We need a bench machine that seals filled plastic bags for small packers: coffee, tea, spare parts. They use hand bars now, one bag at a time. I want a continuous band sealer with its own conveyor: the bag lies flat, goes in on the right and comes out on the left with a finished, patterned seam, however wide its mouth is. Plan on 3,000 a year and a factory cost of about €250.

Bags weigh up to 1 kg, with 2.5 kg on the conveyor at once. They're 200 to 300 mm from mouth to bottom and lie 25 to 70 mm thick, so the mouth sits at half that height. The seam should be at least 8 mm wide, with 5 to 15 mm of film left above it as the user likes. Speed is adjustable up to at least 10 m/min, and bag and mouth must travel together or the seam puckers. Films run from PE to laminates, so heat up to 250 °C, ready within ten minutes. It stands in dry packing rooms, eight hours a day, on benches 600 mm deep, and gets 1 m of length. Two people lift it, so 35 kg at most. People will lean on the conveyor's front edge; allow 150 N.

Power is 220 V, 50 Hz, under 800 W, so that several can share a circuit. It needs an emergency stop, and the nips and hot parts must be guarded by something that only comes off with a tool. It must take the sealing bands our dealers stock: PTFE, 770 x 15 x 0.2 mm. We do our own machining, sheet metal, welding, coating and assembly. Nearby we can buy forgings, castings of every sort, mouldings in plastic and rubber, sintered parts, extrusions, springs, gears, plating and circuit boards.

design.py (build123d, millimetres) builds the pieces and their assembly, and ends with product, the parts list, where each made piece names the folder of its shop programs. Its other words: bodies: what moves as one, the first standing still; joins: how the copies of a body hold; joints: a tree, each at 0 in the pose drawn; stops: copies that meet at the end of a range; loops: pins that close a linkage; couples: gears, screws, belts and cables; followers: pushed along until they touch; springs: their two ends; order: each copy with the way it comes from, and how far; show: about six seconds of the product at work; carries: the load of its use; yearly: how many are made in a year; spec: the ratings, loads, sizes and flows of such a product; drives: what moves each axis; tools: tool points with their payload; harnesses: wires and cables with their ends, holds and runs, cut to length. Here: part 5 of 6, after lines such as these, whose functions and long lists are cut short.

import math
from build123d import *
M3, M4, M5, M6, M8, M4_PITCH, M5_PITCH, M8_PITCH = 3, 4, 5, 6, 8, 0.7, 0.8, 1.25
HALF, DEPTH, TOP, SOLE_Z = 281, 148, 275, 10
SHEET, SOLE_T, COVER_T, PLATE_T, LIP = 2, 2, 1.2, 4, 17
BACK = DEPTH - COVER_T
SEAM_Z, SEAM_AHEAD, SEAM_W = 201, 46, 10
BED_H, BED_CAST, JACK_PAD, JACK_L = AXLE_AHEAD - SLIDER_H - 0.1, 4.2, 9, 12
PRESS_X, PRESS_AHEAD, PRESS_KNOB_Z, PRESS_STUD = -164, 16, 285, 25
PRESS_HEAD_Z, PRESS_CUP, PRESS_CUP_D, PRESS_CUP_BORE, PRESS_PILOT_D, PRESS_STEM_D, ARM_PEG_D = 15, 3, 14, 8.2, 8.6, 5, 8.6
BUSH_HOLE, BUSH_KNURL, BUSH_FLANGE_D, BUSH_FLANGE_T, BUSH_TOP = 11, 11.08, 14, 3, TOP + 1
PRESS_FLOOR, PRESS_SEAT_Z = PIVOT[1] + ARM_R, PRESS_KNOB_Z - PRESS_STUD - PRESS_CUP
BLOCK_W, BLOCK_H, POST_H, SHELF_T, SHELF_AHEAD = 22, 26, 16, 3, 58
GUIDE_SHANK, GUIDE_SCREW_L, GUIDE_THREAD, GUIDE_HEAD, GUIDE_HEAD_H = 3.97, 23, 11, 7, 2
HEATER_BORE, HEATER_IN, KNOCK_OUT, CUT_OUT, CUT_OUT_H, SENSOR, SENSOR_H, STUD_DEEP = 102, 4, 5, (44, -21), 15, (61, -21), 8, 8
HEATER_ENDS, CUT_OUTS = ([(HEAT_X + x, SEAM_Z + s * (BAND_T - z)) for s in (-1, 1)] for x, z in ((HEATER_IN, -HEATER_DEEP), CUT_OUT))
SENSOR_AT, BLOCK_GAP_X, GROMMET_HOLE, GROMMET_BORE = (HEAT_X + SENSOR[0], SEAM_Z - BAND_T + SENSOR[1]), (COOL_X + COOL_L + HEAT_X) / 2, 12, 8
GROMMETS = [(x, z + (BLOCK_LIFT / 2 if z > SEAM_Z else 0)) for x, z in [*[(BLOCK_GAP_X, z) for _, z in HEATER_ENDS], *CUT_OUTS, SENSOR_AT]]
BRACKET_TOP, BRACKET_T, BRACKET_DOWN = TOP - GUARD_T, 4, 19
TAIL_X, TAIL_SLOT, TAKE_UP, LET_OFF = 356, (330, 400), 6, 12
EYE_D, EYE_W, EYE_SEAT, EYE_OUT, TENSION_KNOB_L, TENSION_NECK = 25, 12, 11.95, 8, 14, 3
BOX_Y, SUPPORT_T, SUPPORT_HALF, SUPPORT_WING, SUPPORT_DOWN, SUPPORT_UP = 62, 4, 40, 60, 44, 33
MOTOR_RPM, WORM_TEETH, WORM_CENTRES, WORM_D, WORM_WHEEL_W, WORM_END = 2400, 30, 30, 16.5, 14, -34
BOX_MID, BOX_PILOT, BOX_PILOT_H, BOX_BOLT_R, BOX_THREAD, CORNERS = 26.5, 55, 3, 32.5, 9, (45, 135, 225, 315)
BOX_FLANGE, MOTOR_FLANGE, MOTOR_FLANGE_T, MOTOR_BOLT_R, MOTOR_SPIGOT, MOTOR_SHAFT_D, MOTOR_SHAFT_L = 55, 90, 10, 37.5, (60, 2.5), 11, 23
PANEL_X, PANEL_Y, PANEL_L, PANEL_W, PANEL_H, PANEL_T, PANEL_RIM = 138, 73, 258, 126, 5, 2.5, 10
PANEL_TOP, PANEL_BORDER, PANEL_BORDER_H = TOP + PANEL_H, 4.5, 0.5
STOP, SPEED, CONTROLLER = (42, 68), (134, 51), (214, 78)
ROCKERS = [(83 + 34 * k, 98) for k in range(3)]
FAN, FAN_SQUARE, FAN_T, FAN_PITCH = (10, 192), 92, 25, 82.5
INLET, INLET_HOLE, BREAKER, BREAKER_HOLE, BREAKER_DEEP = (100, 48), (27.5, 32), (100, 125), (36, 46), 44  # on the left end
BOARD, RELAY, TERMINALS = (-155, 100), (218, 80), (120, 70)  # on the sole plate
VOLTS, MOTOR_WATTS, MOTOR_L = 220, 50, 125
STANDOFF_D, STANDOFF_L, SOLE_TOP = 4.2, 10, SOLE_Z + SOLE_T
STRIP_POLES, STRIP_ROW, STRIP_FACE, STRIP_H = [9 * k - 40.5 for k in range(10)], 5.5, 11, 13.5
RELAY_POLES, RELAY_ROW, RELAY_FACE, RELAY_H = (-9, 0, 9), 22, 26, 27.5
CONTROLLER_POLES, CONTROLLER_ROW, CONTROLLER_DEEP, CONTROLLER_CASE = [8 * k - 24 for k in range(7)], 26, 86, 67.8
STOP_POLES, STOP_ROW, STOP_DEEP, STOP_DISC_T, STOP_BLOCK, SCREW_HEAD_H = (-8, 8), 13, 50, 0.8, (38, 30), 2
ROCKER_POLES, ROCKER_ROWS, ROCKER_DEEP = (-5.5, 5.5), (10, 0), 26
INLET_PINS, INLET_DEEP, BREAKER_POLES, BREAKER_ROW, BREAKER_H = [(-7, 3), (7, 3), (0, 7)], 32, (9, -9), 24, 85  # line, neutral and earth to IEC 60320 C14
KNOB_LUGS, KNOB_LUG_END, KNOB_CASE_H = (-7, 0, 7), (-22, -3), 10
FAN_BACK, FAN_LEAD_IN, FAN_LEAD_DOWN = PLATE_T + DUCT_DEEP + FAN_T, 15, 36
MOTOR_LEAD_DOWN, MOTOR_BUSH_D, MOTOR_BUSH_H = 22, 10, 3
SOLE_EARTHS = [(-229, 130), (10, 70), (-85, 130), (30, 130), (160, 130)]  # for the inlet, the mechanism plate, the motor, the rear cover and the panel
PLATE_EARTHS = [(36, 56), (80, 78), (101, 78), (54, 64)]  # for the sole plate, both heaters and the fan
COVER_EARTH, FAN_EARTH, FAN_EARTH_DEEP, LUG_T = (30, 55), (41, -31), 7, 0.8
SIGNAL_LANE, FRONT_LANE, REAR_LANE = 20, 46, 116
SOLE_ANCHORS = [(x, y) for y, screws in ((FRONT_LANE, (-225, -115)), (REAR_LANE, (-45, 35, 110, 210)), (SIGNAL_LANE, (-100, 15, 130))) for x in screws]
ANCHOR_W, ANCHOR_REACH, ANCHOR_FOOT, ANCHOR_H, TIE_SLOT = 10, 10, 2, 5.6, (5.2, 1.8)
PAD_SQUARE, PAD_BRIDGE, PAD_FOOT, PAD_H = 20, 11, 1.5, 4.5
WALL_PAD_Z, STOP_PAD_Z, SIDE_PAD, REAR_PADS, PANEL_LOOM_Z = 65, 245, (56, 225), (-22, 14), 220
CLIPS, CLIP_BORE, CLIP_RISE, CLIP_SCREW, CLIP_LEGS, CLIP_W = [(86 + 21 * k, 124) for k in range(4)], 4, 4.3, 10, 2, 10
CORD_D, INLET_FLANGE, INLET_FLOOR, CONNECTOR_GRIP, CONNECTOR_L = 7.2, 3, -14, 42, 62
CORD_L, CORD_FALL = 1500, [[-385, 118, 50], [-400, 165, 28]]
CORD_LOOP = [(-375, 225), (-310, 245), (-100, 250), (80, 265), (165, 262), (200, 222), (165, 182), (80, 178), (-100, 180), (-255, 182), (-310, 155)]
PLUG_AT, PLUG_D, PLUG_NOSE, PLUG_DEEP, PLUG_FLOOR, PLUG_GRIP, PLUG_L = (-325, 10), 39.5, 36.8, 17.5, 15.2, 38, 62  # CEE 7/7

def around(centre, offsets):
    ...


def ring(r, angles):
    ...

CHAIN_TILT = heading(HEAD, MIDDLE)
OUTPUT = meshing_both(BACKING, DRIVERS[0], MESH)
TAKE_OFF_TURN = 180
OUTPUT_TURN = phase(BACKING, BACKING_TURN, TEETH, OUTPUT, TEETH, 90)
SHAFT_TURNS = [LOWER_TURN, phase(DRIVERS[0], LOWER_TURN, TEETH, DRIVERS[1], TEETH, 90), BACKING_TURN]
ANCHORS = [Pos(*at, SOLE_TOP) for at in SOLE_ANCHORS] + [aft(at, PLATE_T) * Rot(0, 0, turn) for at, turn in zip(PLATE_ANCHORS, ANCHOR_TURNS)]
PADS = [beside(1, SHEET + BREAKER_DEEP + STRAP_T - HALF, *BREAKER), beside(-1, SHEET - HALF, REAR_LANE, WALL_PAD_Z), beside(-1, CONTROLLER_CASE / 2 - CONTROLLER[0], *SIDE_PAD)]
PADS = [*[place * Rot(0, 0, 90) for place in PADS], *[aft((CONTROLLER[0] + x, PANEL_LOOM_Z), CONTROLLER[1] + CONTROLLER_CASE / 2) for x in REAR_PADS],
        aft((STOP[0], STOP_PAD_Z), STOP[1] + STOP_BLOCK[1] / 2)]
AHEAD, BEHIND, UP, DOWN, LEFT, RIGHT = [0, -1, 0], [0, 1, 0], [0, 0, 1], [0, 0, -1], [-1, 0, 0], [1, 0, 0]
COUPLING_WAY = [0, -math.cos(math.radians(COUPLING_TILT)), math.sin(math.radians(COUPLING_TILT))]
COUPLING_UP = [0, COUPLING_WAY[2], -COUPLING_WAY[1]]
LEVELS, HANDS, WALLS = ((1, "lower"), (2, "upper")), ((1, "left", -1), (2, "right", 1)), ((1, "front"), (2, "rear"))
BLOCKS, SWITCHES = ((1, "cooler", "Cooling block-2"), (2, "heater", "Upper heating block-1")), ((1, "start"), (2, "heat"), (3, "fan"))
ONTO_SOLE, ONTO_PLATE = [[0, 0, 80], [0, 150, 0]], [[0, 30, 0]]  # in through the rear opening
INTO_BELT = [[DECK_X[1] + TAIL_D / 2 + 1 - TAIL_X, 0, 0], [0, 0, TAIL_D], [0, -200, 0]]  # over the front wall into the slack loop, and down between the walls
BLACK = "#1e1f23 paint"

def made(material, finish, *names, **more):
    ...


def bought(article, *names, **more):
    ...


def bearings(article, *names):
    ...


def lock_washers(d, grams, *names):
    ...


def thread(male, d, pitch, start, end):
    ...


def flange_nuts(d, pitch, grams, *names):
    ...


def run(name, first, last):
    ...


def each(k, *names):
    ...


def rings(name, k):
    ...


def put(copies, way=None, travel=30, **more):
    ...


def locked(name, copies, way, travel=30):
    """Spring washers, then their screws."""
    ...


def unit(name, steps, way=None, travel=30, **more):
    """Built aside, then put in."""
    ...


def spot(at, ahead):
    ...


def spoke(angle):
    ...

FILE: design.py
def free_wheel(k, wheel):
    steps = [put(wheel), put(rings("Wheel", k), AHEAD), put(f"Wheel circlip-{k}", AHEAD)]
    return [*unit(f"free wheel {k}", steps, AHEAD), put(f"Axle washer-{k}", AHEAD), put(f"Axle screw-{k}", AHEAD)]


def gear_on(k, way, turn):
    return [*unit(f"gear {k}", [put(f"Spur gear-{k}"), put(f"Gear nut-{k}", BEHIND)], way, 40), put(f"Gear set screw-{k}", spoke(turn), 10)]


def anchors_on(first, last, path):
    return [put(run(name, first, last), path=path) for name in ("Tie anchor", "Anchor screw")]


def earthed(copies, path):
    """A spring washer and a screw on each ring terminal."""
    return [put([f"Earth {piece}-{k}" for k in copies], path=path) for piece in ("washer", "screw")]


def foot_on(k, hand, side):
    studs, nuts = (run(f"Rail {name}", 2 * k - 1, 2 * k) for name in ("stud", "nut"))
    steps = [put(f"{hand.title()} foot member-1"), put(f"Member flange-{k}", BEHIND), put(studs, path=[[12 * side, 0, 0], [0, 0, 40]]),
             put(f"Foot stud-{k}", UP, 55), put(f"Tall foot-{k}", DOWN), put(f"Foot nut-{k}", DOWN, 45)]
    return [*unit(f"{hand} foot", steps, [side, 0, 0]), put(nuts, [-side, 0, 0])]


def clamp_knob_on(k, way):
    return unit(f"clamp knob {k}", [put(f"Clamp knob-{k}"), put(f"Knob nut-{k}", way), put(f"Knob cap-{k}", way)], way)


# The set screws of the gears, sprockets, roller and push rods go in with thread-locker.
GEARBOX_STEPS = [
    put(each(1, "Gearbox case", "Worm wheel", "Worm", "Motor case", "Motor shaft")),
    *unit("output shaft", [put("Output shaft-1"), put("Output key-1", spoke(OUTPUT_TURN))], AHEAD, 80),
    put("Output circlip-1", BEHIND),
    put("Motor support-1", AHEAD, 40),
    *locked("Gearbox", range(1, 5), AHEAD, 60),
    *gear_on(5, AHEAD, OUTPUT_TURN),
]

HEAD_STEPS = [
    put("Mechanism plate-1"),
    # each bearing is pressed by the ring that grips: the front one onto its shaft, then into the seat; the rear one by both rings at once
    *[step for k in (1, 2, 3) for step in unit(f"wheel shaft {k}", [
        put(f"Wheel shaft-{k}"), put(rings("Shaft", 2 * k - 1), BEHIND, 90), put(f"Square seat-{k}", BEHIND, 90), put(rings("Shaft", 2 * k), BEHIND, 40)], AHEAD, 60)],
    put(run("Seat screw", 1, 12), AHEAD),
    *unit("take-off", [
        put("Take-off shaft-1"), put(rings("Take-off", 1), BEHIND, 50),
        put("Coupling block-1", AHEAD), put("Coupling pin-1", RIGHT), put("Coupling outer-1", COUPLING_WAY), put("Cross pin-1", COUPLING_UP),
        put("Take-off seat-1", BEHIND, 60), put(rings("Take-off", 2), BEHIND, 40)], BEHIND, 90),
    put(run("Take-off screw", 1, 3), BEHIND),
    put(["Arm pivot-1", *run("Pulley shaft", 1, 2)], AHEAD),
    put(run("Shaft nut", 1, 3), BEHIND),
    put("Intermediate shaft-1", BEHIND),
    put("Axle washer-4", AHEAD),
    put("Axle screw-4", AHEAD),
    *[step for k, turn in enumerate([*SHAFT_TURNS, TAKE_OFF_TURN], 1) for step in gear_on(k, BEHIND, turn)],
    put("Intermediate gear-1", BEHIND),
    put("Gear clip-1", UP, 15),
    *anchors_on(len(SOLE_ANCHORS) + 1, len(ANCHORS), ONTO_PLATE),
    *unit("gearbox", GEARBOX_STEPS, BEHIND, 60),
    *locked("Support", range(1, 5), AHEAD),
    put("Fan duct-1", path=[[0, 10, 0], [0, 0, 130]]),
    put(each(1, "Fan frame", "Fan rotor"), UP, 130),
    put(run("Fan screw", 1, 4), BEHIND, 50),
    put(run("Hole plug", 1, 2) + run("Grommet", 1, len(GROMMETS)), AHEAD),
    *earthed((9, 10), ONTO_PLATE),

    *[step for k in (1, 2) for step in unit(f"idler seat {k}", [
        put(f"Idler seat-{k}"), *unit(f"slider {k}", [put(f"Idler slider-{k}"), put(f"Wheel axle-{k}", AHEAD)], AHEAD),
        put(f"Idler spring-{k}", AHEAD), put(f"Push rod-{k}", RIGHT, 110), put(f"Rod set screw-{k}", UP)], AHEAD)],
    *locked("Idler seat", range(1, 5), AHEAD),
    put(run("Tracking screw", 1, 4), AHEAD),
    *unit("lower blocks", [
        put("Lower holding plate-1"), put(run("Block post", 1, 4), UP), put("Cooling block-1", UP),
        *unit("lower heater", [put("Heating block-1"), put("Cartridge heater-1", LEFT, 110), put("Heater set screw-1", DOWN),
                               put("Thermal cut-out-1", BEHIND), put("Thermocouple-1", BEHIND)], UP),
        put(run("Post screw", 1, 4), DOWN)], AHEAD, 70),
    *unit("upper blocks", [
        put("Upper holding plate-1"), put(run("Guide bush", 1, 4), UP), put(run("Hanger plate", 1, 2), DOWN), put(run("Stop tab", 1, 2), UP), put(run("Tab rivet", 1, 2), AHEAD, 20),
        put(run("Guide screw", 1, 4), UP), put(run("Block spring", 1, 4), DOWN), put(run("Thin nut", 1, 4), DOWN), put("Cooling block-2", DOWN, 40),
        *unit("upper heater", [put("Upper heating block-1"), put("Cartridge heater-2", LEFT, 110), put("Heater set screw-2", UP), put("Thermal cut-out-2", BEHIND)], DOWN, 40),
        put(run("Hanger screw", 1, 2), UP)], AHEAD, 70),
    put(run("Holding plate screw", 1, 6), AHEAD, 70),
    *[put(run(name, 1, len(CLIPS)), path=ONTO_PLATE) for name in ("Loom clip", "Clip screw")],
    *earthed((7, 8), ONTO_PLATE),
    *unit("embossing arm", [put("Embossing arm-1"), put("Wheel axle-3", AHEAD)], AHEAD),
    put("Pivot clip-1", UP, 15),
    put("Pressure spring-1", UP),
    put("Spring seat-1", UP),
    *unit("pressure bracket", [put("Pressure bracket-1"), put("Pressure bush-1", DOWN)], UP),
    put("Guard support-1", UP),
    put(run("Bracket screw", 1, 4), AHEAD),
    *unit("pressure knob", [put("Pressure screw-1"), put("Pressure knob-1", UP)], UP, 40),
    *free_wheel(1, "Idler wheel-1"),
    *free_wheel(2, "Idler wheel-2"),
    *free_wheel(3, "Embossing wheel-1"),
    *unit("silicone wheel", [put("Backing hub-1"), put("Silicone tyre-1", AHEAD)], AHEAD),
    put("Wheel cover-1", AHEAD),
    put(run("Driving wheel", 1, 2), AHEAD),
    put(run("Wheel washer", 1, 2), AHEAD),
    *locked("Wheel", (1, 2, 3), AHEAD),
    *[step for k in (1, 2) for step in unit(f"exit pulley {k}", [put(f"Exit pulley-{k}"), put(rings("Pulley", k), AHEAD)], AHEAD)],
    put(run("Pulley washer", 1, 2), AHEAD),
    put(run("Pulley screw", 1, 2), AHEAD),
    *[put(belt, in_place="threaded") for belt in run("Sealing belt", 1, 2) + run("Guide belt", 1, 2)],  # endless: they are laid over their wheels from the front
]

CONVEYOR_STEPS = [
    put("Table-1"),
    put("Chain guide-1", DOWN, 90),
    put("Roller seat-3", DOWN, 90),
    *locked("Middle seat", (1, 2, 3), AHEAD),
    *unit("middle shaft", [  # pressed together on the bench, it slides in by hand
        put("Middle shaft-1"), put(rings("Middle", 1), BEHIND),
        put("Coupling yoke-1", BEHIND, 40), put("Yoke pin-1", RIGHT), put("Coupling block-2", BEHIND), put("Coupling pin-2", RIGHT),
        *unit("sliding fork", [put("Coupling bar-1"), put("Coupling inner-1", COUPLING_WAY), put("Bar pin-1", RIGHT)], [-v for v in COUPLING_WAY]),
        put("Cross pin-2", COUPLING_UP),
        put("Middle rear seat-1", AHEAD, 180),  # a split sleeve round the yoke backs the outer ring
        put("Sprocket-1", AHEAD, 100), put("Sprocket set screw-2", spoke(CHAIN_TILT), 10), put(rings("Table", 3), AHEAD)], BEHIND, 180),
    *locked("Middle seat", (4, 5), BEHIND),
    *unit("driving roller", [
        put("Roller shaft-1"), put("Roller sprocket-1", AHEAD, 100), put("Roller half-1", AHEAD, 80), put("Roller half-2", BEHIND, 80),
        put(["Sprocket set screw-1", *run("Roller set screw", 1, 2)], spoke(CHAIN_TILT)), put("Roller shim-1", AHEAD), put("Roller shim-2", BEHIND),
        put(rings("Table", 1), AHEAD), put(rings("Table", 2), BEHIND), put("Roller seat-1", AHEAD), put("Roller seat-2", BEHIND)], LEFT, 60),
    put(run("Roller seat washer", 1, 2), AHEAD),
    *locked("Roller seat", (1, 2), AHEAD),
    put(run("Roller seat washer", 3, 4), BEHIND),
    *locked("Roller seat", (3, 4), BEHIND),
    put("Chain-1", in_place="wound"),  # closed on the middle sprocket by its connecting link, which is drawn like the others
    # The endless belt goes on before the tail roller: hooked over the deck's right end, it needs 1580 of its 1630 to pass the front wall's nose.
    put("Conveyor belt-1", in_place="threaded"),
    *unit("tail roller", [put("Tail roller-1"), put(rings("Tail", 1), AHEAD), put(rings("Tail", 2), BEHIND)], path=INTO_BELT),
    put("Tail shaft-1", AHEAD, 210),
    put(run("Tail clip", 1, 2), UP, 40),
    *[step for k, way in ((1, AHEAD), (2, BEHIND)) for step in (
        put(f"Tension eye-{k}", way), put(f"Eye screw-{k}", UP), put(f"Stud nut-{k}", way), put(f"Tension stud-{k}", RIGHT, 60),
        *unit(f"tension knob {k}", [put(f"Knob insert-{k}"), put(f"Tension knob-{k}", RIGHT)], RIGHT))],
    put(run("Table spacer", 1, 2), DOWN, 40),
    put(run("Spacer screw", 1, 4), BEHIND),
    put("Infeed tray-1", UP),
    *locked("Tray", (1, 3), AHEAD),
    *locked("Tray", (2, 4), BEHIND),
    put(run("Table support", 1, 2), DOWN, 80),
    put(run("Height bolt", 1, 2), BEHIND, 210),
    *clamp_knob_on(1, AHEAD),
    *clamp_knob_on(2, AHEAD),
]

PANEL_STEPS = [
    put("Control panel-1"),
    put(run("Panel insert", 1, 6), DOWN),
    put("Stop disc-1", UP),
    put(each(1, "Emergency stop body", "Emergency stop head"), UP),
    put("Emergency stop nut-1", DOWN),
    put("Emergency stop contacts-1", DOWN),
    *[put(each(k, "Switch housing", "Switch rocker"), UP, 40) for k, _ in SWITCHES],
    put(each(1, "Potentiometer body", "Potentiometer shaft"), DOWN),
    put("Potentiometer nut-1", UP),
    put("Speed knob-1", UP),
    put("Temperature controller-1", UP, 100),
    put("Tie pad-3", LEFT, 15),
    put(run("Tie pad", 4, 6), BEHIND),
]


def end(on, by, at, out, **more):
    return {"on": on, "by": by, "at": [*at], "out": out, **more}


def terminals(on, by, out, names, places, **more):
    """Single terminals that stand side by side, named from the first place on."""
    pins = {str(name): [*at] for name, at in zip(names, places)}
    return end(on, by, [sum(axis) / len(axis) for axis in zip(*pins.values())], out, pins=pins, **more)


def strip_forks(way, *poles, **more):
    places = [(TERMINALS[0] + STRIP_POLES[k - 1], TERMINALS[1] + way[1] * STRIP_ROW, SOLE_TOP + STRIP_FACE) for k in poles]
    return terminals("Terminal strip-1", "fork M3", way, poles, places, row=UP, **more)


def relay_forks(way, first, *names):
    places = [(RELAY[0] + way[0] * RELAY_ROW, RELAY[1] + y, SOLE_TOP + RELAY_FACE) for y in RELAY_POLES[first - 1:]]
    return terminals("Heater relay-1", "fork M3.5", way, names, places, row=UP)


def stop_forks(way, *names):
    places = [(STOP[0] + way[0] * STOP_ROW, STOP[1] + y, PANEL_TOP + STOP_DISC_T + SCREW_HEAD_H - STOP_DEEP) for y in STOP_POLES]
    return terminals("Emergency stop contacts-1", "fork M3.5", way, names, places, row=DOWN)


def controller_forks(way, first, *names, **more):
    places = [(CONTROLLER[0] + x, CONTROLLER[1] + way[1] * CONTROLLER_ROW, PANEL_TOP + SCREW_HEAD_H - CONTROLLER_DEEP) for x in CONTROLLER_POLES[first - 1:]]
    return terminals("Temperature controller-1", "fork M3", way, names, places, row=DOWN, **more)


def rocker_spades(k):
    """Tabs 1 and 4 take the supply; 2 and 5 feed the load and the lamp."""
    places = [(*at, PANEL_TOP - ROCKER_DEEP) for at in around(ROCKERS[k - 1], [(x, y) for x in ROCKER_POLES for y in ROCKER_ROWS])]
    return terminals(f"Switch housing-{k}", "spade 6.3", DOWN, (1, 2, 4, 5), places, row=RIGHT)


def breaker_ferrules(way, *names):
    places = [(SHEET + BREAKER_ROW - HALF, BREAKER[0] + y, BREAKER[1] + way[2] * (BREAKER_H / 2 - 1)) for y in BREAKER_POLES]
    return terminals("Circuit breaker-1", "ferrule", way, names, places)


def earth_ring(k, out, **more):
    """The ring terminal under Earth screw-k."""
    faces = [("Sole plate-1", (*at, SOLE_TOP), UP) for at in SOLE_EARTHS] + [("Mechanism plate-1", spot(at, -PLATE_T), BEHIND) for at in PLATE_EARTHS]
    on, at, axis = [*faces, ("Fan frame-1", spot(*around(FAN, [FAN_EARTH]), -FAN_BACK), BEHIND)][k - 1]
    return end(on, "ring M4", at, out, row=axis, **more)


def inline(name, out, other, **more):
    """One half of a plug pair, whose other half belongs to the harness named."""
    by, at, row = PLUG_PAIRS[name]
    return {"by": by, "at": at, "out": out, "row": row, "mates": f"{other}.{name}", **more}


def tie(copy, place, **more):
    return {"tie": copy, "at": [round(v, 2) for v in place.position], "along": [round(v) for v in place.x_axis.direction], **more}


def anchor(k, bundle, **more):
    return tie(f"Tie anchor-{k}", ANCHORS[k - 1] * Pos(ANCHOR_REACH, 0, ANCHOR_H + bundle / 2), **more)


def pad(k, bundle, **more):
    return tie(f"Tie pad-{k}", PADS[k - 1] * Pos(0, 0, PAD_H + bundle / 2), **more)


def breakout(x, hold):
    """A taped fork in a loom that runs along x, in line with one of its holds."""
    return {"at": [x, *hold["at"][1:]], "along": RIGHT}


def covered(cover, *via, **more):
    return {"via": [*via], "cover": cover, **more}


def pair(net, start, start_pins, finish, finish_pins, amps, mm2=0.75, board=False):
    """The line and the neutral wire of a circuit; on the board, their nets are L and N."""
    return [[f"{net}_{pole}" + (f">{pole}" if board else ""), f"{start}.{a}", f"{finish}.{b}", f"{mm2} mm2 {colour}", amps]
            for pole, colour, a, b in zip("LN", ("brown", "blue"), start_pins, finish_pins)]


def earth_wire(start, finish, mm2=0.75):
    return ["PE", start, finish, f"{mm2} mm2 green-yellow"]


def speed_wires(start):
    """The potentiometer's anticlockwise end, its wiper and its clockwise end."""
    return [[net, f"{start}.{k}", f"X2.{k}", f"0.5 mm2 {colour}", SIGNAL_AMPS] for k, net, colour in ((1, "SLOW", "orange"), (2, "RAMP", "violet"), (3, "FAST", "grey"))]


def bond(name, sole, far, *way):
    """An earth wire from a screw of its own on the sole plate."""
    return {"name": f"{name.title()} earth", "after": FLOOR_READY, "ends": {"sole": sole, name: far}, "runs": [["sole", *way, name]], "wires": [earth_wire("sole.1", f"{name}.1", 1)]}


def strip_loop(a, b, rise):
    """A link on the strip's rear row, round the pole between a and b."""
    bow = [[TERMINALS[0] + (5 * STRIP_POLES[near - 1] + STRIP_POLES[far - 1]) / 6, TERMINALS[1] + LINK_REACH, SOLE_TOP + STRIP_FACE + rise] for near, far in ((a, b), (b, a))]
    return [f"pole {a}", LINK_L, *bow, f"pole {b}"]


def strip_link(name, net, poles, rise):
    steps = list(zip(poles, poles[1:]))
    return {"name": name, "after": FLOOR_READY, "ends": {f"pole {k}": strip_forks(BEHIND, k) for k in poles}, "runs": [strip_loop(a, b, rise) for a, b in steps],
            "wires": [[net, f"pole {a}.{a}", f"pole {b}.{b}", "0.75 mm2 brown", HEAT_AMPS] for a, b in steps]}


def block_leads(name, k, start, way, nets, amps):
    """A heater's or a cut-out's own leads, through its grommet and clip k to two poles of the strip. Their terminals are crimped on after threading."""
    poles = (2 * k + 1, 2 * k + 2)
    return {"name": f"{name} leads", "after": "Clip screw-4",
            "ends": {"block": start, "strip": strip_forks(AHEAD, *poles, after=HEAD_IN, fitted_in_place=True)},
            "holds": {"clip": {"by": f"Loom clip-{k}", "at": spot(CLIPS[k - 1], -PLATE_T - CLIP_RISE), "along": DOWN}},
            "runs": [[*way, "clip", TAIL_L, "strip"]],
            "wires": [[net, f"block.{lead}", f"strip.{pole}", HOT_LEAD, amps] for net, lead, pole in zip(nets, (1, 2), poles)]}


def heater_leads(name, k, length):
    """The leads leave in a short glass sleeve, which is bent by hand to an elbow in the gap between the heating and the cooling block."""
    start = end(f"Cartridge heater-{k}", "lead", spot(HEATER_ENDS[k - 1], SEAM_AHEAD), LEFT)
    harness = block_leads(name, k, start, ["elbow", length, spot(GROMMETS[k - 1], -PLATE_T - 4)], ("HEATER_N", "HEATER_L"), HEATER_AMPS)
    bend, elbow = (spot((BLOCK_GAP_X, HEATER_ENDS[k - 1][1]), SEAM_AHEAD - back) for back in (ELBOW_R, ELBOW_BACK))
    harness["ends"]["plate"] = earth_ring(6 + k, UP, fitted_in_place=True)
    harness["holds"]["elbow"] = {"at": elbow, "along": BEHIND}
    harness["runs"] += [covered("white glass sleeve", "block", ELBOW_L, bend, "elbow", dressed=True), ["clip", EARTH_TAIL_L, "plate"]]
    harness["wires"].append(["PE", "block.3", "plate.1", HOT_EARTH])
    return harness


def cut_out_leads(name, k, net, length, *points):
    start = end(f"Thermal cut-out-{k}", "lead", spot(CUT_OUTS[k - 1], SEAM_AHEAD - BLOCK_W / 2 - CUT_OUT_H), BEHIND)
    return block_leads(name, 5 - k, start, ["block", length, spot(GROMMETS[k + 1], -PLATE_T - 4), *points], ("CUT_OUT", net), HEAT_AMPS)


# Supply: 220 V 50 Hz, 3.1 A, from the 3 x 1 mm2 cord and the C14 inlet (fuse T 6.3 A) through the 5 A breaker, X1 and both contacts of the stop button to the three rockers.
# Start rocker, 0.3 A: X1, J1 of the speed board (1 A fuse; a chopper set by the potentiometer through X2 and J3); 0 to 215 V DC and 0.65 A at most from J2 through X3 to the motor.
# Heat rocker, 2.8 A: the controller (fed by the thermocouple, switching the relay's coil) and, through X1, both relay contacts. The live one runs through the
#     lower cut-out (strip poles 10 and 9) and the upper one (7 and 8) to both 300 W heaters (6 and 4); the neutral one goes to poles 3 and 5.
# Fan rocker, 0.08 A: X1, poles 1 and 2, the fan.
# Earth: the inlet to a screw of its own on the sole plate; bonds to the mechanism plate, the rear cover, the motor, the fan, the potentiometer's case and both
#     heaters' sheaths. The guard is left bare under its two screws, which earth it through its brackets.
# Wires are H05V2-K (300/500 V, 90 C): 1 mm2 ahead of the breaker, and nothing under 0.5 mm2 behind it. Two wires that share a pin are crimped into one terminal for 1.5 mm2.
# The housing, the panel and the head are each wired on the bench, and part at X1, X2, X3 and the strip's front row
SUPPLY_AMPS, HEAT_AMPS, HEATER_AMPS, DRIVE_AMPS, MOTOR_AMPS, FAN_AMPS, CONTROL_AMPS, SIGNAL_AMPS = 3.1, 2.8, 1.4, 0.3, 0.65, 0.08, 0.03, 0.001
HOT_LEAD, HOT_EARTH = (f"0.5 mm2 {colour} nickel-plated copper in mica and glass braid, silicone varnish" for colour in ("white", "green-yellow"))
FLOOR_READY, PANEL_READY, HEAD_IN = "Tie pad-2", "Tie pad-6", "Plate screw-10"
INLET_TABS = [(INLET_DEEP - HALF, INLET[0] - x, INLET[1] + y) for x, y in INLET_PINS]
KNOB_TABS = [(SPEED[0] + x, SPEED[1] + KNOB_LUG_END[0] + 1.5, PANEL_TOP - PANEL_T + KNOB_LUG_END[1]) for x in KNOB_LUGS]
TAIL_L, EARTH_TAIL_L, LINK_L, LINK_REACH, LINK_LOW, LINK_HIGH = 122, 37, 42, 30, -1, 6  # links that cross lie one above the other
ELBOW_R, ELBOW_BACK, ELBOW_L = 7, 16, 20
# Latching, rated 600 V, and no two alike; the half that stays in the housing has the sockets.
PLUG_PAIRS = {"X1": ("Mini-Fit 2x5", [268, REAR_LANE, 115], BEHIND), "X2": ("Micro-Fit 3", [175, 24, 155], RIGHT), "X3": ("Mini-Fit 3", [20, REAR_LANE, 42], BEHIND)}

MAINS_CORD = {
    "name": "Mains cord", "after": "Mains plug-1",
    "ends": {"connector": end("Mains inlet-1", "C13", (-HALF - CONNECTOR_L, *INLET_TABS[2][1:]), LEFT, drawn="Cord connector-1"),
             "plug": end("Mains plug-1", "mould", (PLUG_AT[0], PLUG_AT[1] + PLUG_L, PLUG_D / 2), BEHIND)},
    "runs": [["connector", CORD_L, *CORD_FALL, *[[*at, CORD_D / 2] for at in CORD_LOOP], "plug"]],
    "cables": [{"kind": "3x1 black mains cable H05VV-F", "d": CORD_D, "from": "plug", "to": "connector",
                "cores": [["MAINS_L", "L", "L", "brown", SUPPLY_AMPS], ["MAINS_N", "N", "N", "blue", SUPPLY_AMPS], ["PE", "PE", "PE", "green-yellow"]]}],
}

HOUSING_WIRING = [
    {"name": "Inlet wires", "after": FLOOR_READY,
     "ends": {"inlet": terminals("Mains inlet-1", "spade 4.8", RIGHT, "LN", INLET_TABS, row=UP), "breaker": breaker_ferrules(UP, 1, 3)},
     "holds": {"strap": pad(1, 5, after="Tie pad-1")},
     "runs": [["inlet", 90, [-221, 114, 66], "strap", 100, [-226, 100, 175], [-241, 100, 190], "breaker"]],
     "wires": pair("INLET", "inlet", "LN", "breaker", (1, 3), SUPPLY_AMPS, 1)},
    bond("inlet", earth_ring(1, AHEAD), end("Mains inlet-1", "spade 4.8", INLET_TABS[2], RIGHT, row=UP), 100, [-229, 95, 16], [-226, 76, 32], [-222, 88, 53]),  # slack, so that it parts last
    bond("plate", earth_ring(2, AHEAD), earth_ring(6, LEFT, after=HEAD_IN), 90),
    bond("cover", earth_ring(4, LEFT), end("Earth stud-1", "ring M4", spot(COVER_EARTH, -BACK), LEFT, row=AHEAD), 140, [-20, 132, 18], [-38, 136, 38], [-20, 140, 56]),  # the cover can be laid down
    {"name": "Main loom", "after": FLOOR_READY,
     "ends": {"breaker": breaker_ferrules(DOWN, 2, 4), "J1": {"board": "Speed board-1", "ref": "J1"}, "J2": {"board": "Speed board-1", "ref": "J2"},
              "X1": inline("X1", DOWN, "Panel loom"), "X3": inline("X3", LEFT, "Motor leads"),
              "fan": strip_forks(BEHIND, 1, 2), **{f"pole {k}": strip_forks(BEHIND, k) for k in (3, 5, 10)},
              **{f"relay {name}": relay_forks(RIGHT, k, name) for k, name in enumerate(("A2", 11, 21), 1)}, "relay out": relay_forks(LEFT, 1, "A1", 14, 24),
              "motor earth": earth_ring(3, RIGHT), "panel earth": earth_ring(5, RIGHT)},
     "holds": {**{f"t{k}": anchor(k, bundle) for k, bundle in enumerate((5, 7, 7, 6, 7.5, 8), 1)}, "wall": pad(2, 9), "y1": breakout(-165, anchor(2, 7)), "y2": breakout(178, anchor(6, 8))},
     "runs": [["breaker", 125, [-255, 75, 68], [-250, 48, 35], "t1", 50, "y1", 60, "t2"], covered("ties", "t2", 108, "t3", 80, "t4", 75, "t5", 58, "y2", 42, "t6", 76, "wall"), ["wall", 39, "X1"],
              ["y1", 32, "J1"], ["t2", 62, "J2"], ["t3", 53, "X3"], ["t3", 45, "motor earth"],
              ["t5", 54, "fan"], ["t5", 42, "pole 3"], strip_loop(3, 5, LINK_LOW), ["y2", 38, "pole 10"],
              ["y2", 53, [170, 98, 38], "relay out"], ["t6", 54, "panel earth"],
              ["wall", 66, [269, 96, 46], "relay 11"], ["wall", 54, [266, 103, 45], "relay 21"], ["relay 21", LINK_L, [262, 86, 36], [262, 74, 36], "relay A2"]],
     "wires": [*pair("SUPPLY", "breaker", (2, 4), "X1", (1, 6), SUPPLY_AMPS), ["HEAT_L", "X1.2", "relay 11.11", "0.75 mm2 brown", HEAT_AMPS], ["HEAT_N", "X1.7", "relay 21.21", "0.75 mm2 blue", HEAT_AMPS],
               *pair("DRIVE", "X1", (3, 8), "J1", (1, 2), DRIVE_AMPS, board=True), *pair("FAN", "X1", (4, 9), "fan", (1, 2), FAN_AMPS),
               ["COIL", "X1.5", "relay out.A1", "0.75 mm2 red", CONTROL_AMPS], ["HEAT_N", "relay 21.21", "relay A2.A2", "0.75 mm2 blue", CONTROL_AMPS],
               ["RELAY_L", "relay out.14", "pole 10.10", "0.75 mm2 brown", HEAT_AMPS], ["HEATER_N", "relay out.24", "pole 3.3", "0.75 mm2 blue", HEAT_AMPS],
               ["HEATER_N", "pole 3.3", "pole 5.5", "0.75 mm2 blue", HEATER_AMPS],
               ["LINK", "J2.1", "X3.1", "0.75 mm2 red", MOTOR_AMPS], ["DRAIN", "J2.2", "X3.2", "0.75 mm2 black", MOTOR_AMPS],
               earth_wire("X3.3", "motor earth.1"), earth_wire("X1.10", "panel earth.1")]},
    strip_link("Heater link", "HEATER_L", (8, 6, 4), LINK_HIGH),
    strip_link("Cut-out link", "CUT_OUT", (9, 7), LINK_LOW),
    {"name": "Speed lead", "after": FLOOR_READY,  # it crosses the main loom once, at right angles
     "ends": {"J3": {"board": "Speed board-1", "ref": "J3"}, "X2": inline("X2", DOWN, "Knob lead")},
     "holds": {**{f"t{k}": anchor(k, 3.6) for k in (7, 8, 9)}, "plate": anchor(11, 3.6, after=HEAD_IN)},
     "runs": [covered("twisted", "J3", 80, [-127, FRONT_LANE, 35], "t7", 115, "t8", 115, "t9", 110, "plate", 40, "X2")],
     "wires": speed_wires("J3")},
]

PANEL_WIRING = [
    {"name": "Panel loom", "after": PANEL_READY,
     "ends": {"X1": inline("X1", UP, "Main loom", after="Panel screw-6"), "stop in": stop_forks(LEFT, 11, 21), "stop out": stop_forks(RIGHT, 12, 22),
              **{name: rocker_spades(k) for k, name in SWITCHES}, "controller": controller_forks(BEHIND, 1, "L", "N"), "output": controller_forks(BEHIND, 5, "COM", "NO"),
              "knob case": end("Potentiometer body-1", "solder", (SPEED[0], SPEED[1] + 6, PANEL_TOP - PANEL_T - KNOB_CASE_H), DOWN)},
     "holds": {"p1": pad(4, 9.4), "p2": pad(5, 9.4), "stop": pad(6, 5), **{f"y{k}": breakout(x, pad(4, 9.4)) for k, x in enumerate([*[x + 14 for x, _ in ROCKERS], CONTROLLER[0] + sum(REAR_PADS) / 2], 1)}},
     "runs": [["stop in", 66, [9, 80, 238], "stop", 74, [66, 108, 232], "y1", 34, "y2", 34, "y3", 27, "p1", 18, "y4", 18, "p2"], covered("ties", "p2", 114, [244, 122, 205], [250, 122, 170], "X1"),
              ["stop out", 72, [74, 90, 224], "y1"], *[[name, 36, f"y{k}"] for k, name in SWITCHES], ["knob case", 100, "y3"],
              ["controller", 44, [195, 128, 204], "y4"], ["output", 44, [225, 128, 204], "y4"]],
     "wires": [*pair("SUPPLY", "X1", (1, 6), "stop in", (11, 21), SUPPLY_AMPS), *pair("RUN", "stop out", (12, 22), "start", (1, 4), SUPPLY_AMPS),
               *pair("RUN", "start", (1, 4), "heat", (1, 4), HEAT_AMPS + FAN_AMPS), *pair("RUN", "heat", (1, 4), "fan", (1, 4), FAN_AMPS),
               *pair("DRIVE", "start", (2, 5), "X1", (3, 8), DRIVE_AMPS), *pair("HEAT", "heat", (2, 5), "X1", (2, 7), HEAT_AMPS), *pair("FAN", "fan", (2, 5), "X1", (4, 9), FAN_AMPS),
               *pair("HEAT", "heat", (2, 5), "controller", "LN", CONTROL_AMPS), ["HEAT_L", "controller.L", "output.COM", "0.75 mm2 brown", CONTROL_AMPS],
               ["COIL", "output.NO", "X1.5", "0.75 mm2 red", CONTROL_AMPS], earth_wire("knob case.1", "X1.10")]},
    {"name": "Knob lead", "after": PANEL_READY,  # the lugs are live, and each joint is covered with shrink tube
     "ends": {"knob": terminals("Potentiometer body-1", "solder", DOWN, (1, 2, 3), KNOB_TABS), "X2": inline("X2", UP, "Speed lead", after=HEAD_IN)},
     "holds": {"side": pad(3, 3.6)},
     "runs": [covered("twisted", "knob", 75, "side", 80, "X2")],
     "wires": speed_wires("knob")},
]

HEAD_WIRING = [
    {"name": "Motor leads", "after": "Support screw-4",
     "ends": {"motor": end("Motor case-1", "lead", (OUTPUT[0] + BOX_FLANGE + MOTOR_L + MOTOR_BUSH_H, BOX_Y + BOX_MID, OUTPUT[1] - WORM_CENTRES - MOTOR_LEAD_DOWN), RIGHT),
              "X3": inline("X3", RIGHT, "Main loom", after="Earth screw-6")},
     "runs": [covered("sleeve", "motor", 112, [92, 100, 68], "X3")],
     "wires": [["LINK", "motor.1", "X3.1", "0.75 mm2 red", MOTOR_AMPS], ["DRAIN", "motor.2", "X3.2", "0.75 mm2 black", MOTOR_AMPS], earth_wire("motor.3", "X3.3")]},
    {"name": "Fan leads", "after": "Fan screw-4",
     "ends": {"fan": end("Fan frame-1", "lead", (FAN[0] + FAN_SQUARE / 2, FAN_BACK - FAN_LEAD_IN, FAN[1] - FAN_LEAD_DOWN), RIGHT),
              "frame": earth_ring(10, RIGHT), "plate": earth_ring(9, UP), "strip": strip_forks(AHEAD, 1, 2, after=HEAD_IN)},
     "holds": {"tie": anchor(10, 4)},
     "runs": [["fan", 62, "tie", 115, "strip"], ["frame", 76, "tie", 40, "plate"]],
     "wires": [*pair("FAN", "fan", (1, 2), "strip", (1, 2), FAN_AMPS, 0.5), earth_wire("frame.1", "plate.1")]},
    heater_leads("Lower heater", 1, 112),
    heater_leads("Upper heater", 2, 147),
    cut_out_leads("Lower cut-out", 1, "RELAY_L", 102),
    cut_out_leads("Upper cut-out", 2, "HEATER_L", 142, [112, 24, 190]),
    {"name": "Thermocouple lead", "after": "Earth screw-8",  # unbroken to the controller; its braid is earthed by the probe alone
     "ends": {"probe": end("Thermocouple-1", "lead", spot(SENSOR_AT, SEAM_AHEAD - BLOCK_W / 2 - SENSOR_H), BEHIND),
              "controller": controller_forks(AHEAD, 2, "TC+", "TC-", after=HEAD_IN, fitted_in_place=True)},
     "holds": {"tie": anchor(12, 2.5)},
     "runs": [["probe", 72, spot(SENSOR_AT, -2), "tie", 58, "controller"]],
     "cables": [{"kind": "2x0.22 screened type K thermocouple cable, glass in grey steel braid", "d": 2.5, "from": "probe", "to": "controller",
                 "cores": [["TC+", "1", "TC+", "green", SIGNAL_AMPS], ["TC-", "2", "TC-", "white", SIGNAL_AMPS]]}]},
]

BEARING_606 = "ball bearing 606 2RS, 6 x 17 x 6"
STOP_BUTTON = "low emergency stop button 22 mm, flat 40 mm head, metal collar, twist release, 2 NC 10 A 250 V"
ROCKER = "amber lit rocker switch with high rocker, 31 x 25, 2-pole, 15 A, 250 V"
POTENTIOMETER = "rotary potentiometer 24 mm, 220k linear, splined shaft 19, 3/8 in bush"
GEAR_MOTOR = "permanent-magnet brushed DC gear motor 220 V 50 W 2400 rpm with thermal protector, on a sealed oil-filled worm gearbox 030, ratio 30, bore 14"
AXIAL_FAN = "axial fan with shaded-pole motor, 92 x 92 x 25, 220 V 12 W, 58 m3/h"
MAINS_PLUG = "earthed mains plug of a 1.5 m cord set, CEE 7/7 to C13, 3 x 1 mm2, 10 A 250 V"
LOOSE, KNOB_OFF, FEED_NUT_OFF, TENSION_OFF = 360, 360 * 10.5, 360 * 6, 360 * LET_OFF / M5_PITCH  # undone, and off the thread
TAKE_UP_TURN, SCREWED_DOWN = 360 * TAKE_UP / M5_PITCH, round(360 * (PRESS_KNOB_Z - BUSH_TOP) / M8_PITCH)
BACKED_OFF = round(360 * (PRESS_SEAT_Z + 2 * PRESS_CUP + BUSH_FLANGE_T + BRACKET_T - BRACKET_TOP) / M8_PITCH)

product = {
    "name": "Horizontal continuous band bag sealer",
    "yearly": 3000,
    "pieces": {
        **made("steel DC01", BLACK, "Housing", "Sole plate", "Rear cover", "Guard", "Table", "Chain guide"),
        **made("mild steel S235", BLACK, "Mechanism plate", "Left foot member", "Right foot member", "Member flange", "Cross rail", "Feed bracket"),
        **made("mild steel S235", "zinc steel", "Pressure bracket", "Guard support", "Lower holding plate", "Upper holding plate", "Motor support"),
        **made("steel DC01", "zinc steel", "Handle clamp", "Breaker strap", "Hanger plate", "Stop tab"),
        **made("galvanised steel DX51D", "zinc steel", "Fan duct"),
        **made("stainless steel 304", "stainless steel", "Infeed tray", "Feed guide", "Feed key", "Wheel cover", "Block spring"),
        **made("stainless steel 304", "stainless steel", "Guide screw", threads=thread(True, 4, M4_PITCH, GUIDE_THREAD - GUIDE_SCREW_L - M4_PITCH, -GUIDE_SCREW_L)),
        **made("aluminium 5052-H32", "dark grey paint", "Rating plate"),
        **made("aluminium A380", BLACK, "Table support", "Idler seat", "Square seat", "Embossing arm"),
        **made("aluminium A380", "aluminium", "Take-off seat", "Roller seat", "Middle rear seat"),
        **made("aluminium 6061-T6", "aluminium", "Backing hub", "Roller half", "Tail roller"),
        **made("free-cutting steel 11SMnPb30", "chrome", "Driving wheel", "Idler wheel", "Embossing wheel", "Exit pulley", "Block post"),
        **made("free-cutting steel 11SMnPb30", "zinc steel", "Wheel axle", "Arm pivot", "Spring seat", "Pressure bush", "Intermediate shaft"),
        **made("cold-heading steel C10C", "zinc steel", "Push rod"),
        **made("free-cutting steel 11SMnPb30", "zinc steel", "Tension eye", threads=[
            {"male": False, "d": 5, "pitch": M5_PITCH, "from": [EYE_D / 2, 0, 0], "to": [6, 0, 0]}, {"male": False, "d": 4, "pitch": M4_PITCH, "from": [0, EYE_D / 2, 0], "to": [0, 6, 0]}]),
        **made("free-cutting steel 11SMnPb30", "blackened steel", "Idler slider", "Pulley shaft"),
        **made("steel C45", "steel", "Wheel shaft", "Output shaft", "Middle shaft", "Roller shaft", "Coupling pin"),
        **made("steel C45", "blackened steel", "Tail shaft", "Take-off shaft", "Coupling outer", "Coupling inner", "Coupling bar", "Coupling yoke", "Sprocket", "Roller sprocket"),
        **made("bronze CuSn12", "bronze", "Coupling block"),
        **made("brass C360", "brass", "Cooling block", "Heating block", "Upper heating block", "Guide bush"),
        **made("spring steel", "steel", "Idler spring", "Pressure spring"),
        **made("PA6", "white plastic", "Spur gear"),
        **made("acetal (POM)", "white plastic", "Intermediate gear"),
        **made("PA6", "black plastic", "Clamp knob", "Tension knob"),
        **made("bakelite", "black plastic", "Pressure knob"),
        **made("ABS", "#1e9be8 plastic", "Knob cap"),
        **made("ABS", "#6c7282 plastic", "Handle"),
        **made("ABS V0", "#b4b4b8 plastic", "Control panel"),
        **made("aluminium 6063-T6", "aluminium", "Table spacer"),
        **made("rubber NBR", "black rubber", "Low foot", "Tall foot"),
        **made("silicone", "#b08a22 rubber", "Silicone tyre"),
        **made("FR4", "green", "Speed board"),
        **bought("ISO7045 M3x5", "Panel screw"),
        **bought("ISO7045 M3x6", "Pulley screw", "Tray screw", "Board screw"),
        **bought("ISO7045 M4x6", "Cover screw", "Earth screw", "Clip screw", "Anchor screw"),
        **bought("ISO7045 M4x8", "Plate screw", "Low foot screw", "Bracket screw", "Guard screw", "Holding plate screw", "Hanger screw", "Take-off screw", "Strap screw"),
        **bought("ISO7045 M4x10", "Seat screw", "Roller seat screw", "Middle seat screw", "Spacer screw", "Eye screw", "Device screw"),
        **bought("ISO7045 M4x10", "Feed bracket screw", "Support screw", finish="blackened steel"),
        **bought("ISO7045 M4x20", "Idler seat screw"),
        **bought("ISO7045 M4x25", "Post screw"),
        **bought("ISO7045 M4x45", "Fan screw"),
        **bought("ISO7045 M5x10", "Axle screw"),
        **bought("ISO7045 M5x12", "Wheel screw"),
        **bought("socket head cap screw M4 x 12, ISO 4762, zinc plated, with a nylon locking patch", "Tracking screw",
                 material="steel", finish="zinc steel", grams=2, threads=thread(True, 4, M4_PITCH, 0, -JACK_L)),
        **bought("ISO4017 M6x14", "Gearbox screw"),
        **bought("ISO4762 M6x16", "Member screw"),
        **bought("ISO4017 M8x40", "Pressure screw"),
        **bought("ISO4026 M4x5", "Sprocket set screw"),
        **bought("ISO4026 M4x8", "Rod set screw", "Heater set screw", "Gear set screw"),
        **bought("ISO4026 M6x10", "Roller set screw"),
        **bought("TAPPING 2.9x9.5", "Handle screw"),
        **bought("ISO4032 M8", "Knob nut", "Shaft nut"),
        **bought("ISO4032 M5", "Stud nut", "Foot nut"),
        **bought("ISO4032 M4", "Gear nut"),
        **bought("ISO4035 M4", "Thin nut"),
        **flange_nuts(M4, M4_PITCH, 1.46, "Rail nut", "Strap nut", "Earth nut"),
        **flange_nuts(M6, 1, 3.8, "Member nut"),
        **bought("flat knurled nut M4, DIN 467, 16 x 4", "Feed nut", material="steel", finish="blackened steel", grams=5, threads=thread(False, 4, M4_PITCH, 0, 4)),
        **bought("STUD M4x10", "Rail stud", "Earth stud"),
        **bought("STUD M4x12", "Feed stud"),
        **bought("STUD M5x15", "Foot stud"),
        **bought("ROD M5x60", "Tension stud"),
        **bought("INSERT M3x3", "Panel insert"),
        **bought("INSERT M5x14", "Knob insert"),
        **bought("STANDOFF M3x10", "Board standoff"),

        **bought("RIVET 3x2.5", "Plate rivet"),
        **bought("RIVET 2x3", "Tab rivet"),
        **bought("ISO2338 2.5x20", "Cross pin"),
        **bought("ISO2338 3x14", "Bar pin"),
        **bought("ISO2338 3x20", "Yoke pin"),
        **bought("DIN6799 6", "Pivot clip"),
        **bought("DIN6799 9", "Gear clip", "Tail clip"),
        **bought("bore circlip DIN 472 32 x 1.2, groove 33.7 x 1.3", "Wheel circlip", material="spring steel", finish="blackened steel", grams=2.5, flexible=True),
        **bought("shaft circlip DIN 471 14 x 1, groove 13.4 x 1.1", "Output circlip", material="spring steel", finish="blackened steel", grams=0.65, flexible=True),
        **bought("parallel key DIN6885 A 5 x 5 x 25, steel C45", "Output key", material="steel C45", finish="bright steel", grams=4.7),
        **bought("large or penny washer ISO7093 M3, 9 x 0.8, zinc steel", "Pulley washer", material="steel", finish="zinc steel", grams=0.35),
        **bought("large or penny washer ISO7093 M4, 12 x 1, zinc steel", "Guard washer", "Roller seat washer", "Feed washer", material="steel", finish="zinc steel", grams=0.8),
        **bought("large or penny washer ISO7093 M5, 15 x 1, zinc steel", "Wheel washer", "Axle washer", material="steel", finish="zinc steel", grams=1.2),
        **bought("shim ring 12 x 18 x 1, steel, DIN 988", "Roller shim", material="steel", finish="bright steel", grams=1.1),
        **bought("carriage bolt M8 x 40, DIN 603, class 4.6, zinc plated", "Reach bolt", material="steel", finish="zinc steel", grams=22, threads=thread(True, 8, M8_PITCH, -18, -40)),
        **bought("carriage bolt M8 x 200, DIN 603, class 4.6, zinc plated", "Height bolt", material="steel", finish="zinc steel", grams=82, threads=thread(True, 8, M8_PITCH, -172, -200)),
        **bearings("BEARING 6201", "Shaft", "Wheel", "Table", "Tail"),
        **bearings("BEARING 6001", "Take-off", "Middle"),
        **bought(BEARING_606, "Pulley bearing outer", material="steel", finish="steel", grams=4.5),
        **bought(BEARING_606, "Pulley bearing inner", material="steel", finish="steel", grams=1.5),
        **bought("PTFE glass cloth sealing belt 770 x 15 x 0.2", "Sealing belt", material="PTFE", finish="#9a7040 plastic", grams=5, flexible=True),
        **bought("cogged guide belt 428 x 6 x 4", "Guide belt", material="rubber PU", finish="#d2ae3c rubber", grams=10),
        **bought("endless PVC conveyor belt 1630 x 153 x 1.5", "Conveyor belt", material="PVC", finish="#2450c0 plastic", grams=450, flexible=True),
        **bought("roller chain 06B-1, simplex, 48 pitches", "Chain", material="steel", finish="steel", grams=185),
        **bought("hole plug 10 mm, domed head 15, panel 4", "Hole plug", material="PA6", finish="black plastic", grams=0.7),
        **bought("silicone grommet, hole 12, bore 8, panel 4", "Grommet", material="silicone", finish="black rubber", grams=0.8),
        **bought(GEAR_MOTOR, "Motor case", material="steel", finish="black paint", grams=1750),
        **bought(GEAR_MOTOR, "Motor shaft", material="steel", finish="steel", grams=32),
        **bought(GEAR_MOTOR, "Gearbox case", material="aluminium", finish="blue paint", grams=720, threads=[
            {"male": False, "d": M6, "pitch": 1, "from": [*p, BOX_MID], "to": [*p, BOX_MID - BOX_THREAD]} for p in ring(BOX_BOLT_R, CORNERS)]),
        **bought(GEAR_MOTOR, "Worm wheel", material="cast iron and bronze", finish="steel", grams=150),
        **bought(GEAR_MOTOR, "Worm", material="case-hardening steel", finish="steel", grams=144),
        **bought(AXIAL_FAN, "Fan frame", material="die-cast aluminium", finish="black paint", grams=167, threads=[
            {"male": False, "d": M4, "pitch": M4_PITCH, "from": [*FAN_EARTH, -FAN_T], "to": [*FAN_EARTH, FAN_EARTH_DEEP - FAN_T]}]),
        **bought(AXIAL_FAN, "Fan rotor", material="steel hub with pa6 blades", finish="dark grey plastic", grams=103),
        **bought("cartridge heater 12 x 95, 220 V 300 W", "Cartridge heater", material="stainless steel", finish="stainless steel", grams=55),
        **bought("screw-in thermocouple type K, M4, 400 C", "Thermocouple", material="stainless steel", finish="stainless steel", grams=3, threads=thread(True, 4, M4_PITCH, 0, -6)),
        **bought("ceramic bimetal thermal cut-out, opens at 320 C, 250 V 10 A, M4 stud, potted glass-sleeved leads", "Thermal cut-out",
                 material="steatite", finish="white ceramic", grams=10, threads=thread(True, 4, M4_PITCH, 0, -6)),
        **bought("emergency stop backing disc 55 mm", "Stop disc", material="PVC", finish="#e6d860 plastic", grams=2),
        **bought(STOP_BUTTON, "Emergency stop body", material="aluminium", finish="aluminium", grams=20, threads=thread(True, 22, 1.5, -13, -0.5)),
        **bought(STOP_BUTTON, "Emergency stop head", material="PA6", finish="#d8303c plastic", grams=12),
        **bought(STOP_BUTTON, "Emergency stop nut", material="PA6", finish="grey plastic", grams=2, threads=thread(False, 22, 1.5, 0, 6)),
        **bought(STOP_BUTTON, "Emergency stop contacts", material="PA6", finish="grey plastic", grams=28),
        **bought(ROCKER, "Switch housing", material="PA6", finish="black plastic", grams=11),
        **bought(ROCKER, "Switch rocker", material="PC", finish="#f08a12 plastic", grams=4),
        **bought(POTENTIOMETER, "Potentiometer body", material="zinc steel", finish="zinc steel", grams=20, threads=thread(True, 9.5, 0.794, 1, 9.5)),
        **bought(POTENTIOMETER, "Potentiometer shaft", material="aluminium", finish="aluminium", grams=2),
        **bought(POTENTIOMETER, "Potentiometer nut", material="brass", finish="nickel", grams=1.5, threads=thread(False, 9.5, 0.794, 0, 2.5)),
        **bought("control knob for shaft 6 mm knurled 18T, 19 x 22, skirt 25", "Speed knob", material="ABS", finish="#a4a4a8 plastic", grams=5),
        **bought("panel temperature controller 72 x 72, type K, 0 to 300 C, 220 V, relay output 3 A", "Temperature controller", material="ABS", finish="#c4c4cc plastic", grams=210),
        **bought("IEC appliance inlet C14, 10 A, with fuse T 6.3 A, 4.8 tabs, snap-in, 2 mm panel", "Mains inlet", material="PA6", finish="black plastic", grams=17),
        **bought("circuit breaker 2-pole 5 A 230 V", "Circuit breaker", material="PA6-GF30 V0", finish="light grey plastic", grams=135),
        **bought("power relay 2-pole 10 A, coil 220 V, with screw base", "Heater relay", material="PC", finish="grey plastic", grams=85),
        **bought("barrier terminal strip, 10 poles, 15 A 600 V", "Terminal strip", material="PA6", finish="black plastic", grams=65),
        **lock_washers(3, 0.11, "Tray lock washer"),
        **lock_washers(4, 0.19, "Earth washer", "Feed bracket lock washer", "Support lock washer", "Idler seat lock washer", "Roller seat lock washer", "Middle seat lock washer"),
        **lock_washers(5, 0.36, "Wheel lock washer"),
        **lock_washers(6, 0.83, "Member lock washer", "Gearbox lock washer"),
        **bought("moulded cord connector IEC 60320 C13, 10 A 250 V", "Cord connector", material="PVC", finish="black plastic", grams=28),
        **bought(MAINS_PLUG, "Mains plug", material="PVC", finish="black plastic", grams=150),
        **bought(MAINS_PLUG, "Plug contacts", material="brass", finish="nickel", grams=7),
        **bought("steel P-clip 4 mm, band 10 wide, silicone-lined, M4", "Loom clip", material="zinc steel", finish="zinc steel", grams=4),
        **bought("screw-on cable tie anchor 20 x 10 x 5.6, M4, for ties to 4.8, heat-stabilised nylon", "Tie anchor", material="PA6", finish="white plastic", grams=0.8),
        **bought("self-adhesive cable tie mount 20 x 20, four-way, for ties to 4.8, acrylic adhesive", "Tie pad", material="PA6", finish="white plastic", grams=0.9),
    },
    "bodies": {
        "frame": ["Housing-1"],
        "drive": [*each(1, "Output shaft", "Worm wheel", "Output key", "Output circlip"), *each(5, "Spur gear", "Gear nut", "Gear set screw")],
        "worm": each(1, "Worm", "Motor shaft"),
        **{f"{level} driving wheel": [*each(k, "Wheel shaft", "Driving wheel", "Wheel washer", "Wheel lock washer", "Wheel screw", "Spur gear", "Gear nut", "Gear set screw"), *run("Shaft bearing inner", 2 * k - 1, 2 * k)] for k, level in LEVELS},
        "silicone wheel": [*each(3, "Wheel shaft", "Wheel lock washer", "Wheel screw", "Spur gear", "Gear nut", "Gear set screw"), *each(1, "Backing hub", "Silicone tyre", "Wheel cover"), *run("Shaft bearing inner", 5, 6)],
        **{f"{level} idler slide": each(k, "Idler slider", "Push rod", "Rod set screw", "Wheel axle", "Wheel bearing inner", "Axle washer", "Axle screw") for k, level in LEVELS},
        **{f"{level} idler": each(k, "Idler wheel", "Wheel bearing outer", "Wheel circlip") for k, level in LEVELS},
        **{f"{level} exit pulley": each(k, "Exit pulley", "Pulley bearing outer") for k, level in LEVELS},
        "embossing arm": ["Embossing arm-1", *each(3, "Wheel axle", "Wheel bearing inner", "Axle washer", "Axle screw")],
        "embossing wheel": ["Embossing wheel-1", *each(3, "Wheel bearing outer", "Wheel circlip")],
        "pressure knob": each(1, "Pressure screw", "Pressure knob", "Spring seat"),
        **{f"upper {name}": [block, *run("Guide screw", 2 * k - 1, 2 * k), *run("Thin nut", 2 * k - 1, 2 * k), *each(k, "Hanger plate", "Hanger screw", "Tab rivet"),
                             *(each(2, "Cartridge heater", "Heater set screw", "Thermal cut-out") if name == "heater" else [])] for k, name, block in BLOCKS},
        **{f"{name} tab": [f"Stop tab-{k}"] for k, name, _ in BLOCKS},
        "intermediate gear": ["Intermediate gear-1"],
        "take-off": ["Take-off shaft-1", *each(4, "Spur gear", "Gear nut", "Gear set screw"), *run("Take-off bearing inner", 1, 2)],
        "rear cross": each(1, "Coupling block", "Coupling pin", "Cross pin"),
        "coupling outer": ["Coupling outer-1"],
        "coupling inner": each(1, "Coupling inner", "Coupling bar", "Bar pin"),
        "front cross": each(2, "Coupling block", "Coupling pin", "Cross pin"),
        "supports": run("Table support", 1, 2),
        "table": [*each(1, "Table", "Chain guide", "Infeed tray", "Middle rear seat", "Middle bearing outer", "Chain", "Conveyor belt"), *run("Table spacer", 1, 2), *run("Spacer screw", 1, 4),
                  *run("Tray lock washer", 1, 4), *run("Tray screw", 1, 4), *run("Roller seat", 1, 3), *run("Roller seat washer", 1, 4), *run("Roller seat screw", 1, 4),
                  *run("Roller seat lock washer", 1, 4), *run("Middle seat lock washer", 1, 5), *run("Middle seat screw", 1, 5), *run("Table bearing outer", 1, 3)],
        "middle shaft": [*each(1, "Middle shaft", "Coupling yoke", "Yoke pin", "Middle bearing inner", "Sprocket"), "Sprocket set screw-2", "Table bearing inner-3"],
        "driving roller": [*each(1, "Roller shaft", "Roller sprocket", "Sprocket set screw"), *[copy for k in (1, 2) for copy in each(k, "Roller half", "Roller set screw", "Roller shim", "Table bearing inner")]],
        "take-up": ["Tail shaft-1", *[copy for k in (1, 2) for copy in each(k, "Tail bearing inner", "Tail clip", "Tension eye", "Eye screw", "Tension stud", "Stud nut")]],
        "tail roller": ["Tail roller-1", *run("Tail bearing outer", 1, 2)],
        **{f"{wall} tension knob": each(k, "Tension knob", "Knob insert") for k, wall in WALLS},
        **{f"{hand} height knob": each(k, "Clamp knob", "Knob nut", "Knob cap") for k, hand, _ in HANDS},
        **{f"{hand} reach knob": each(k + 2, "Clamp knob", "Knob nut", "Knob cap") for k, hand, _ in HANDS},
        **{f"{hand} {name.lower()}": [f"{name}-{k}"] for k, hand, _ in HANDS for name in ("Height bolt", "Reach bolt")},
        "feed guide": each(1, "Feed guide", "Feed key", "Feed stud", "Feed washer"),
        "feed nut": ["Feed nut-1"],
        "emergency stop": ["Emergency stop head-1"],
        **{f"{name} switch": [f"Switch rocker-{k}"] for k, name in SWITCHES},
        "speed knob": each(1, "Potentiometer shaft", "Speed knob"),
        "fan": ["Fan rotor-1"],
    },
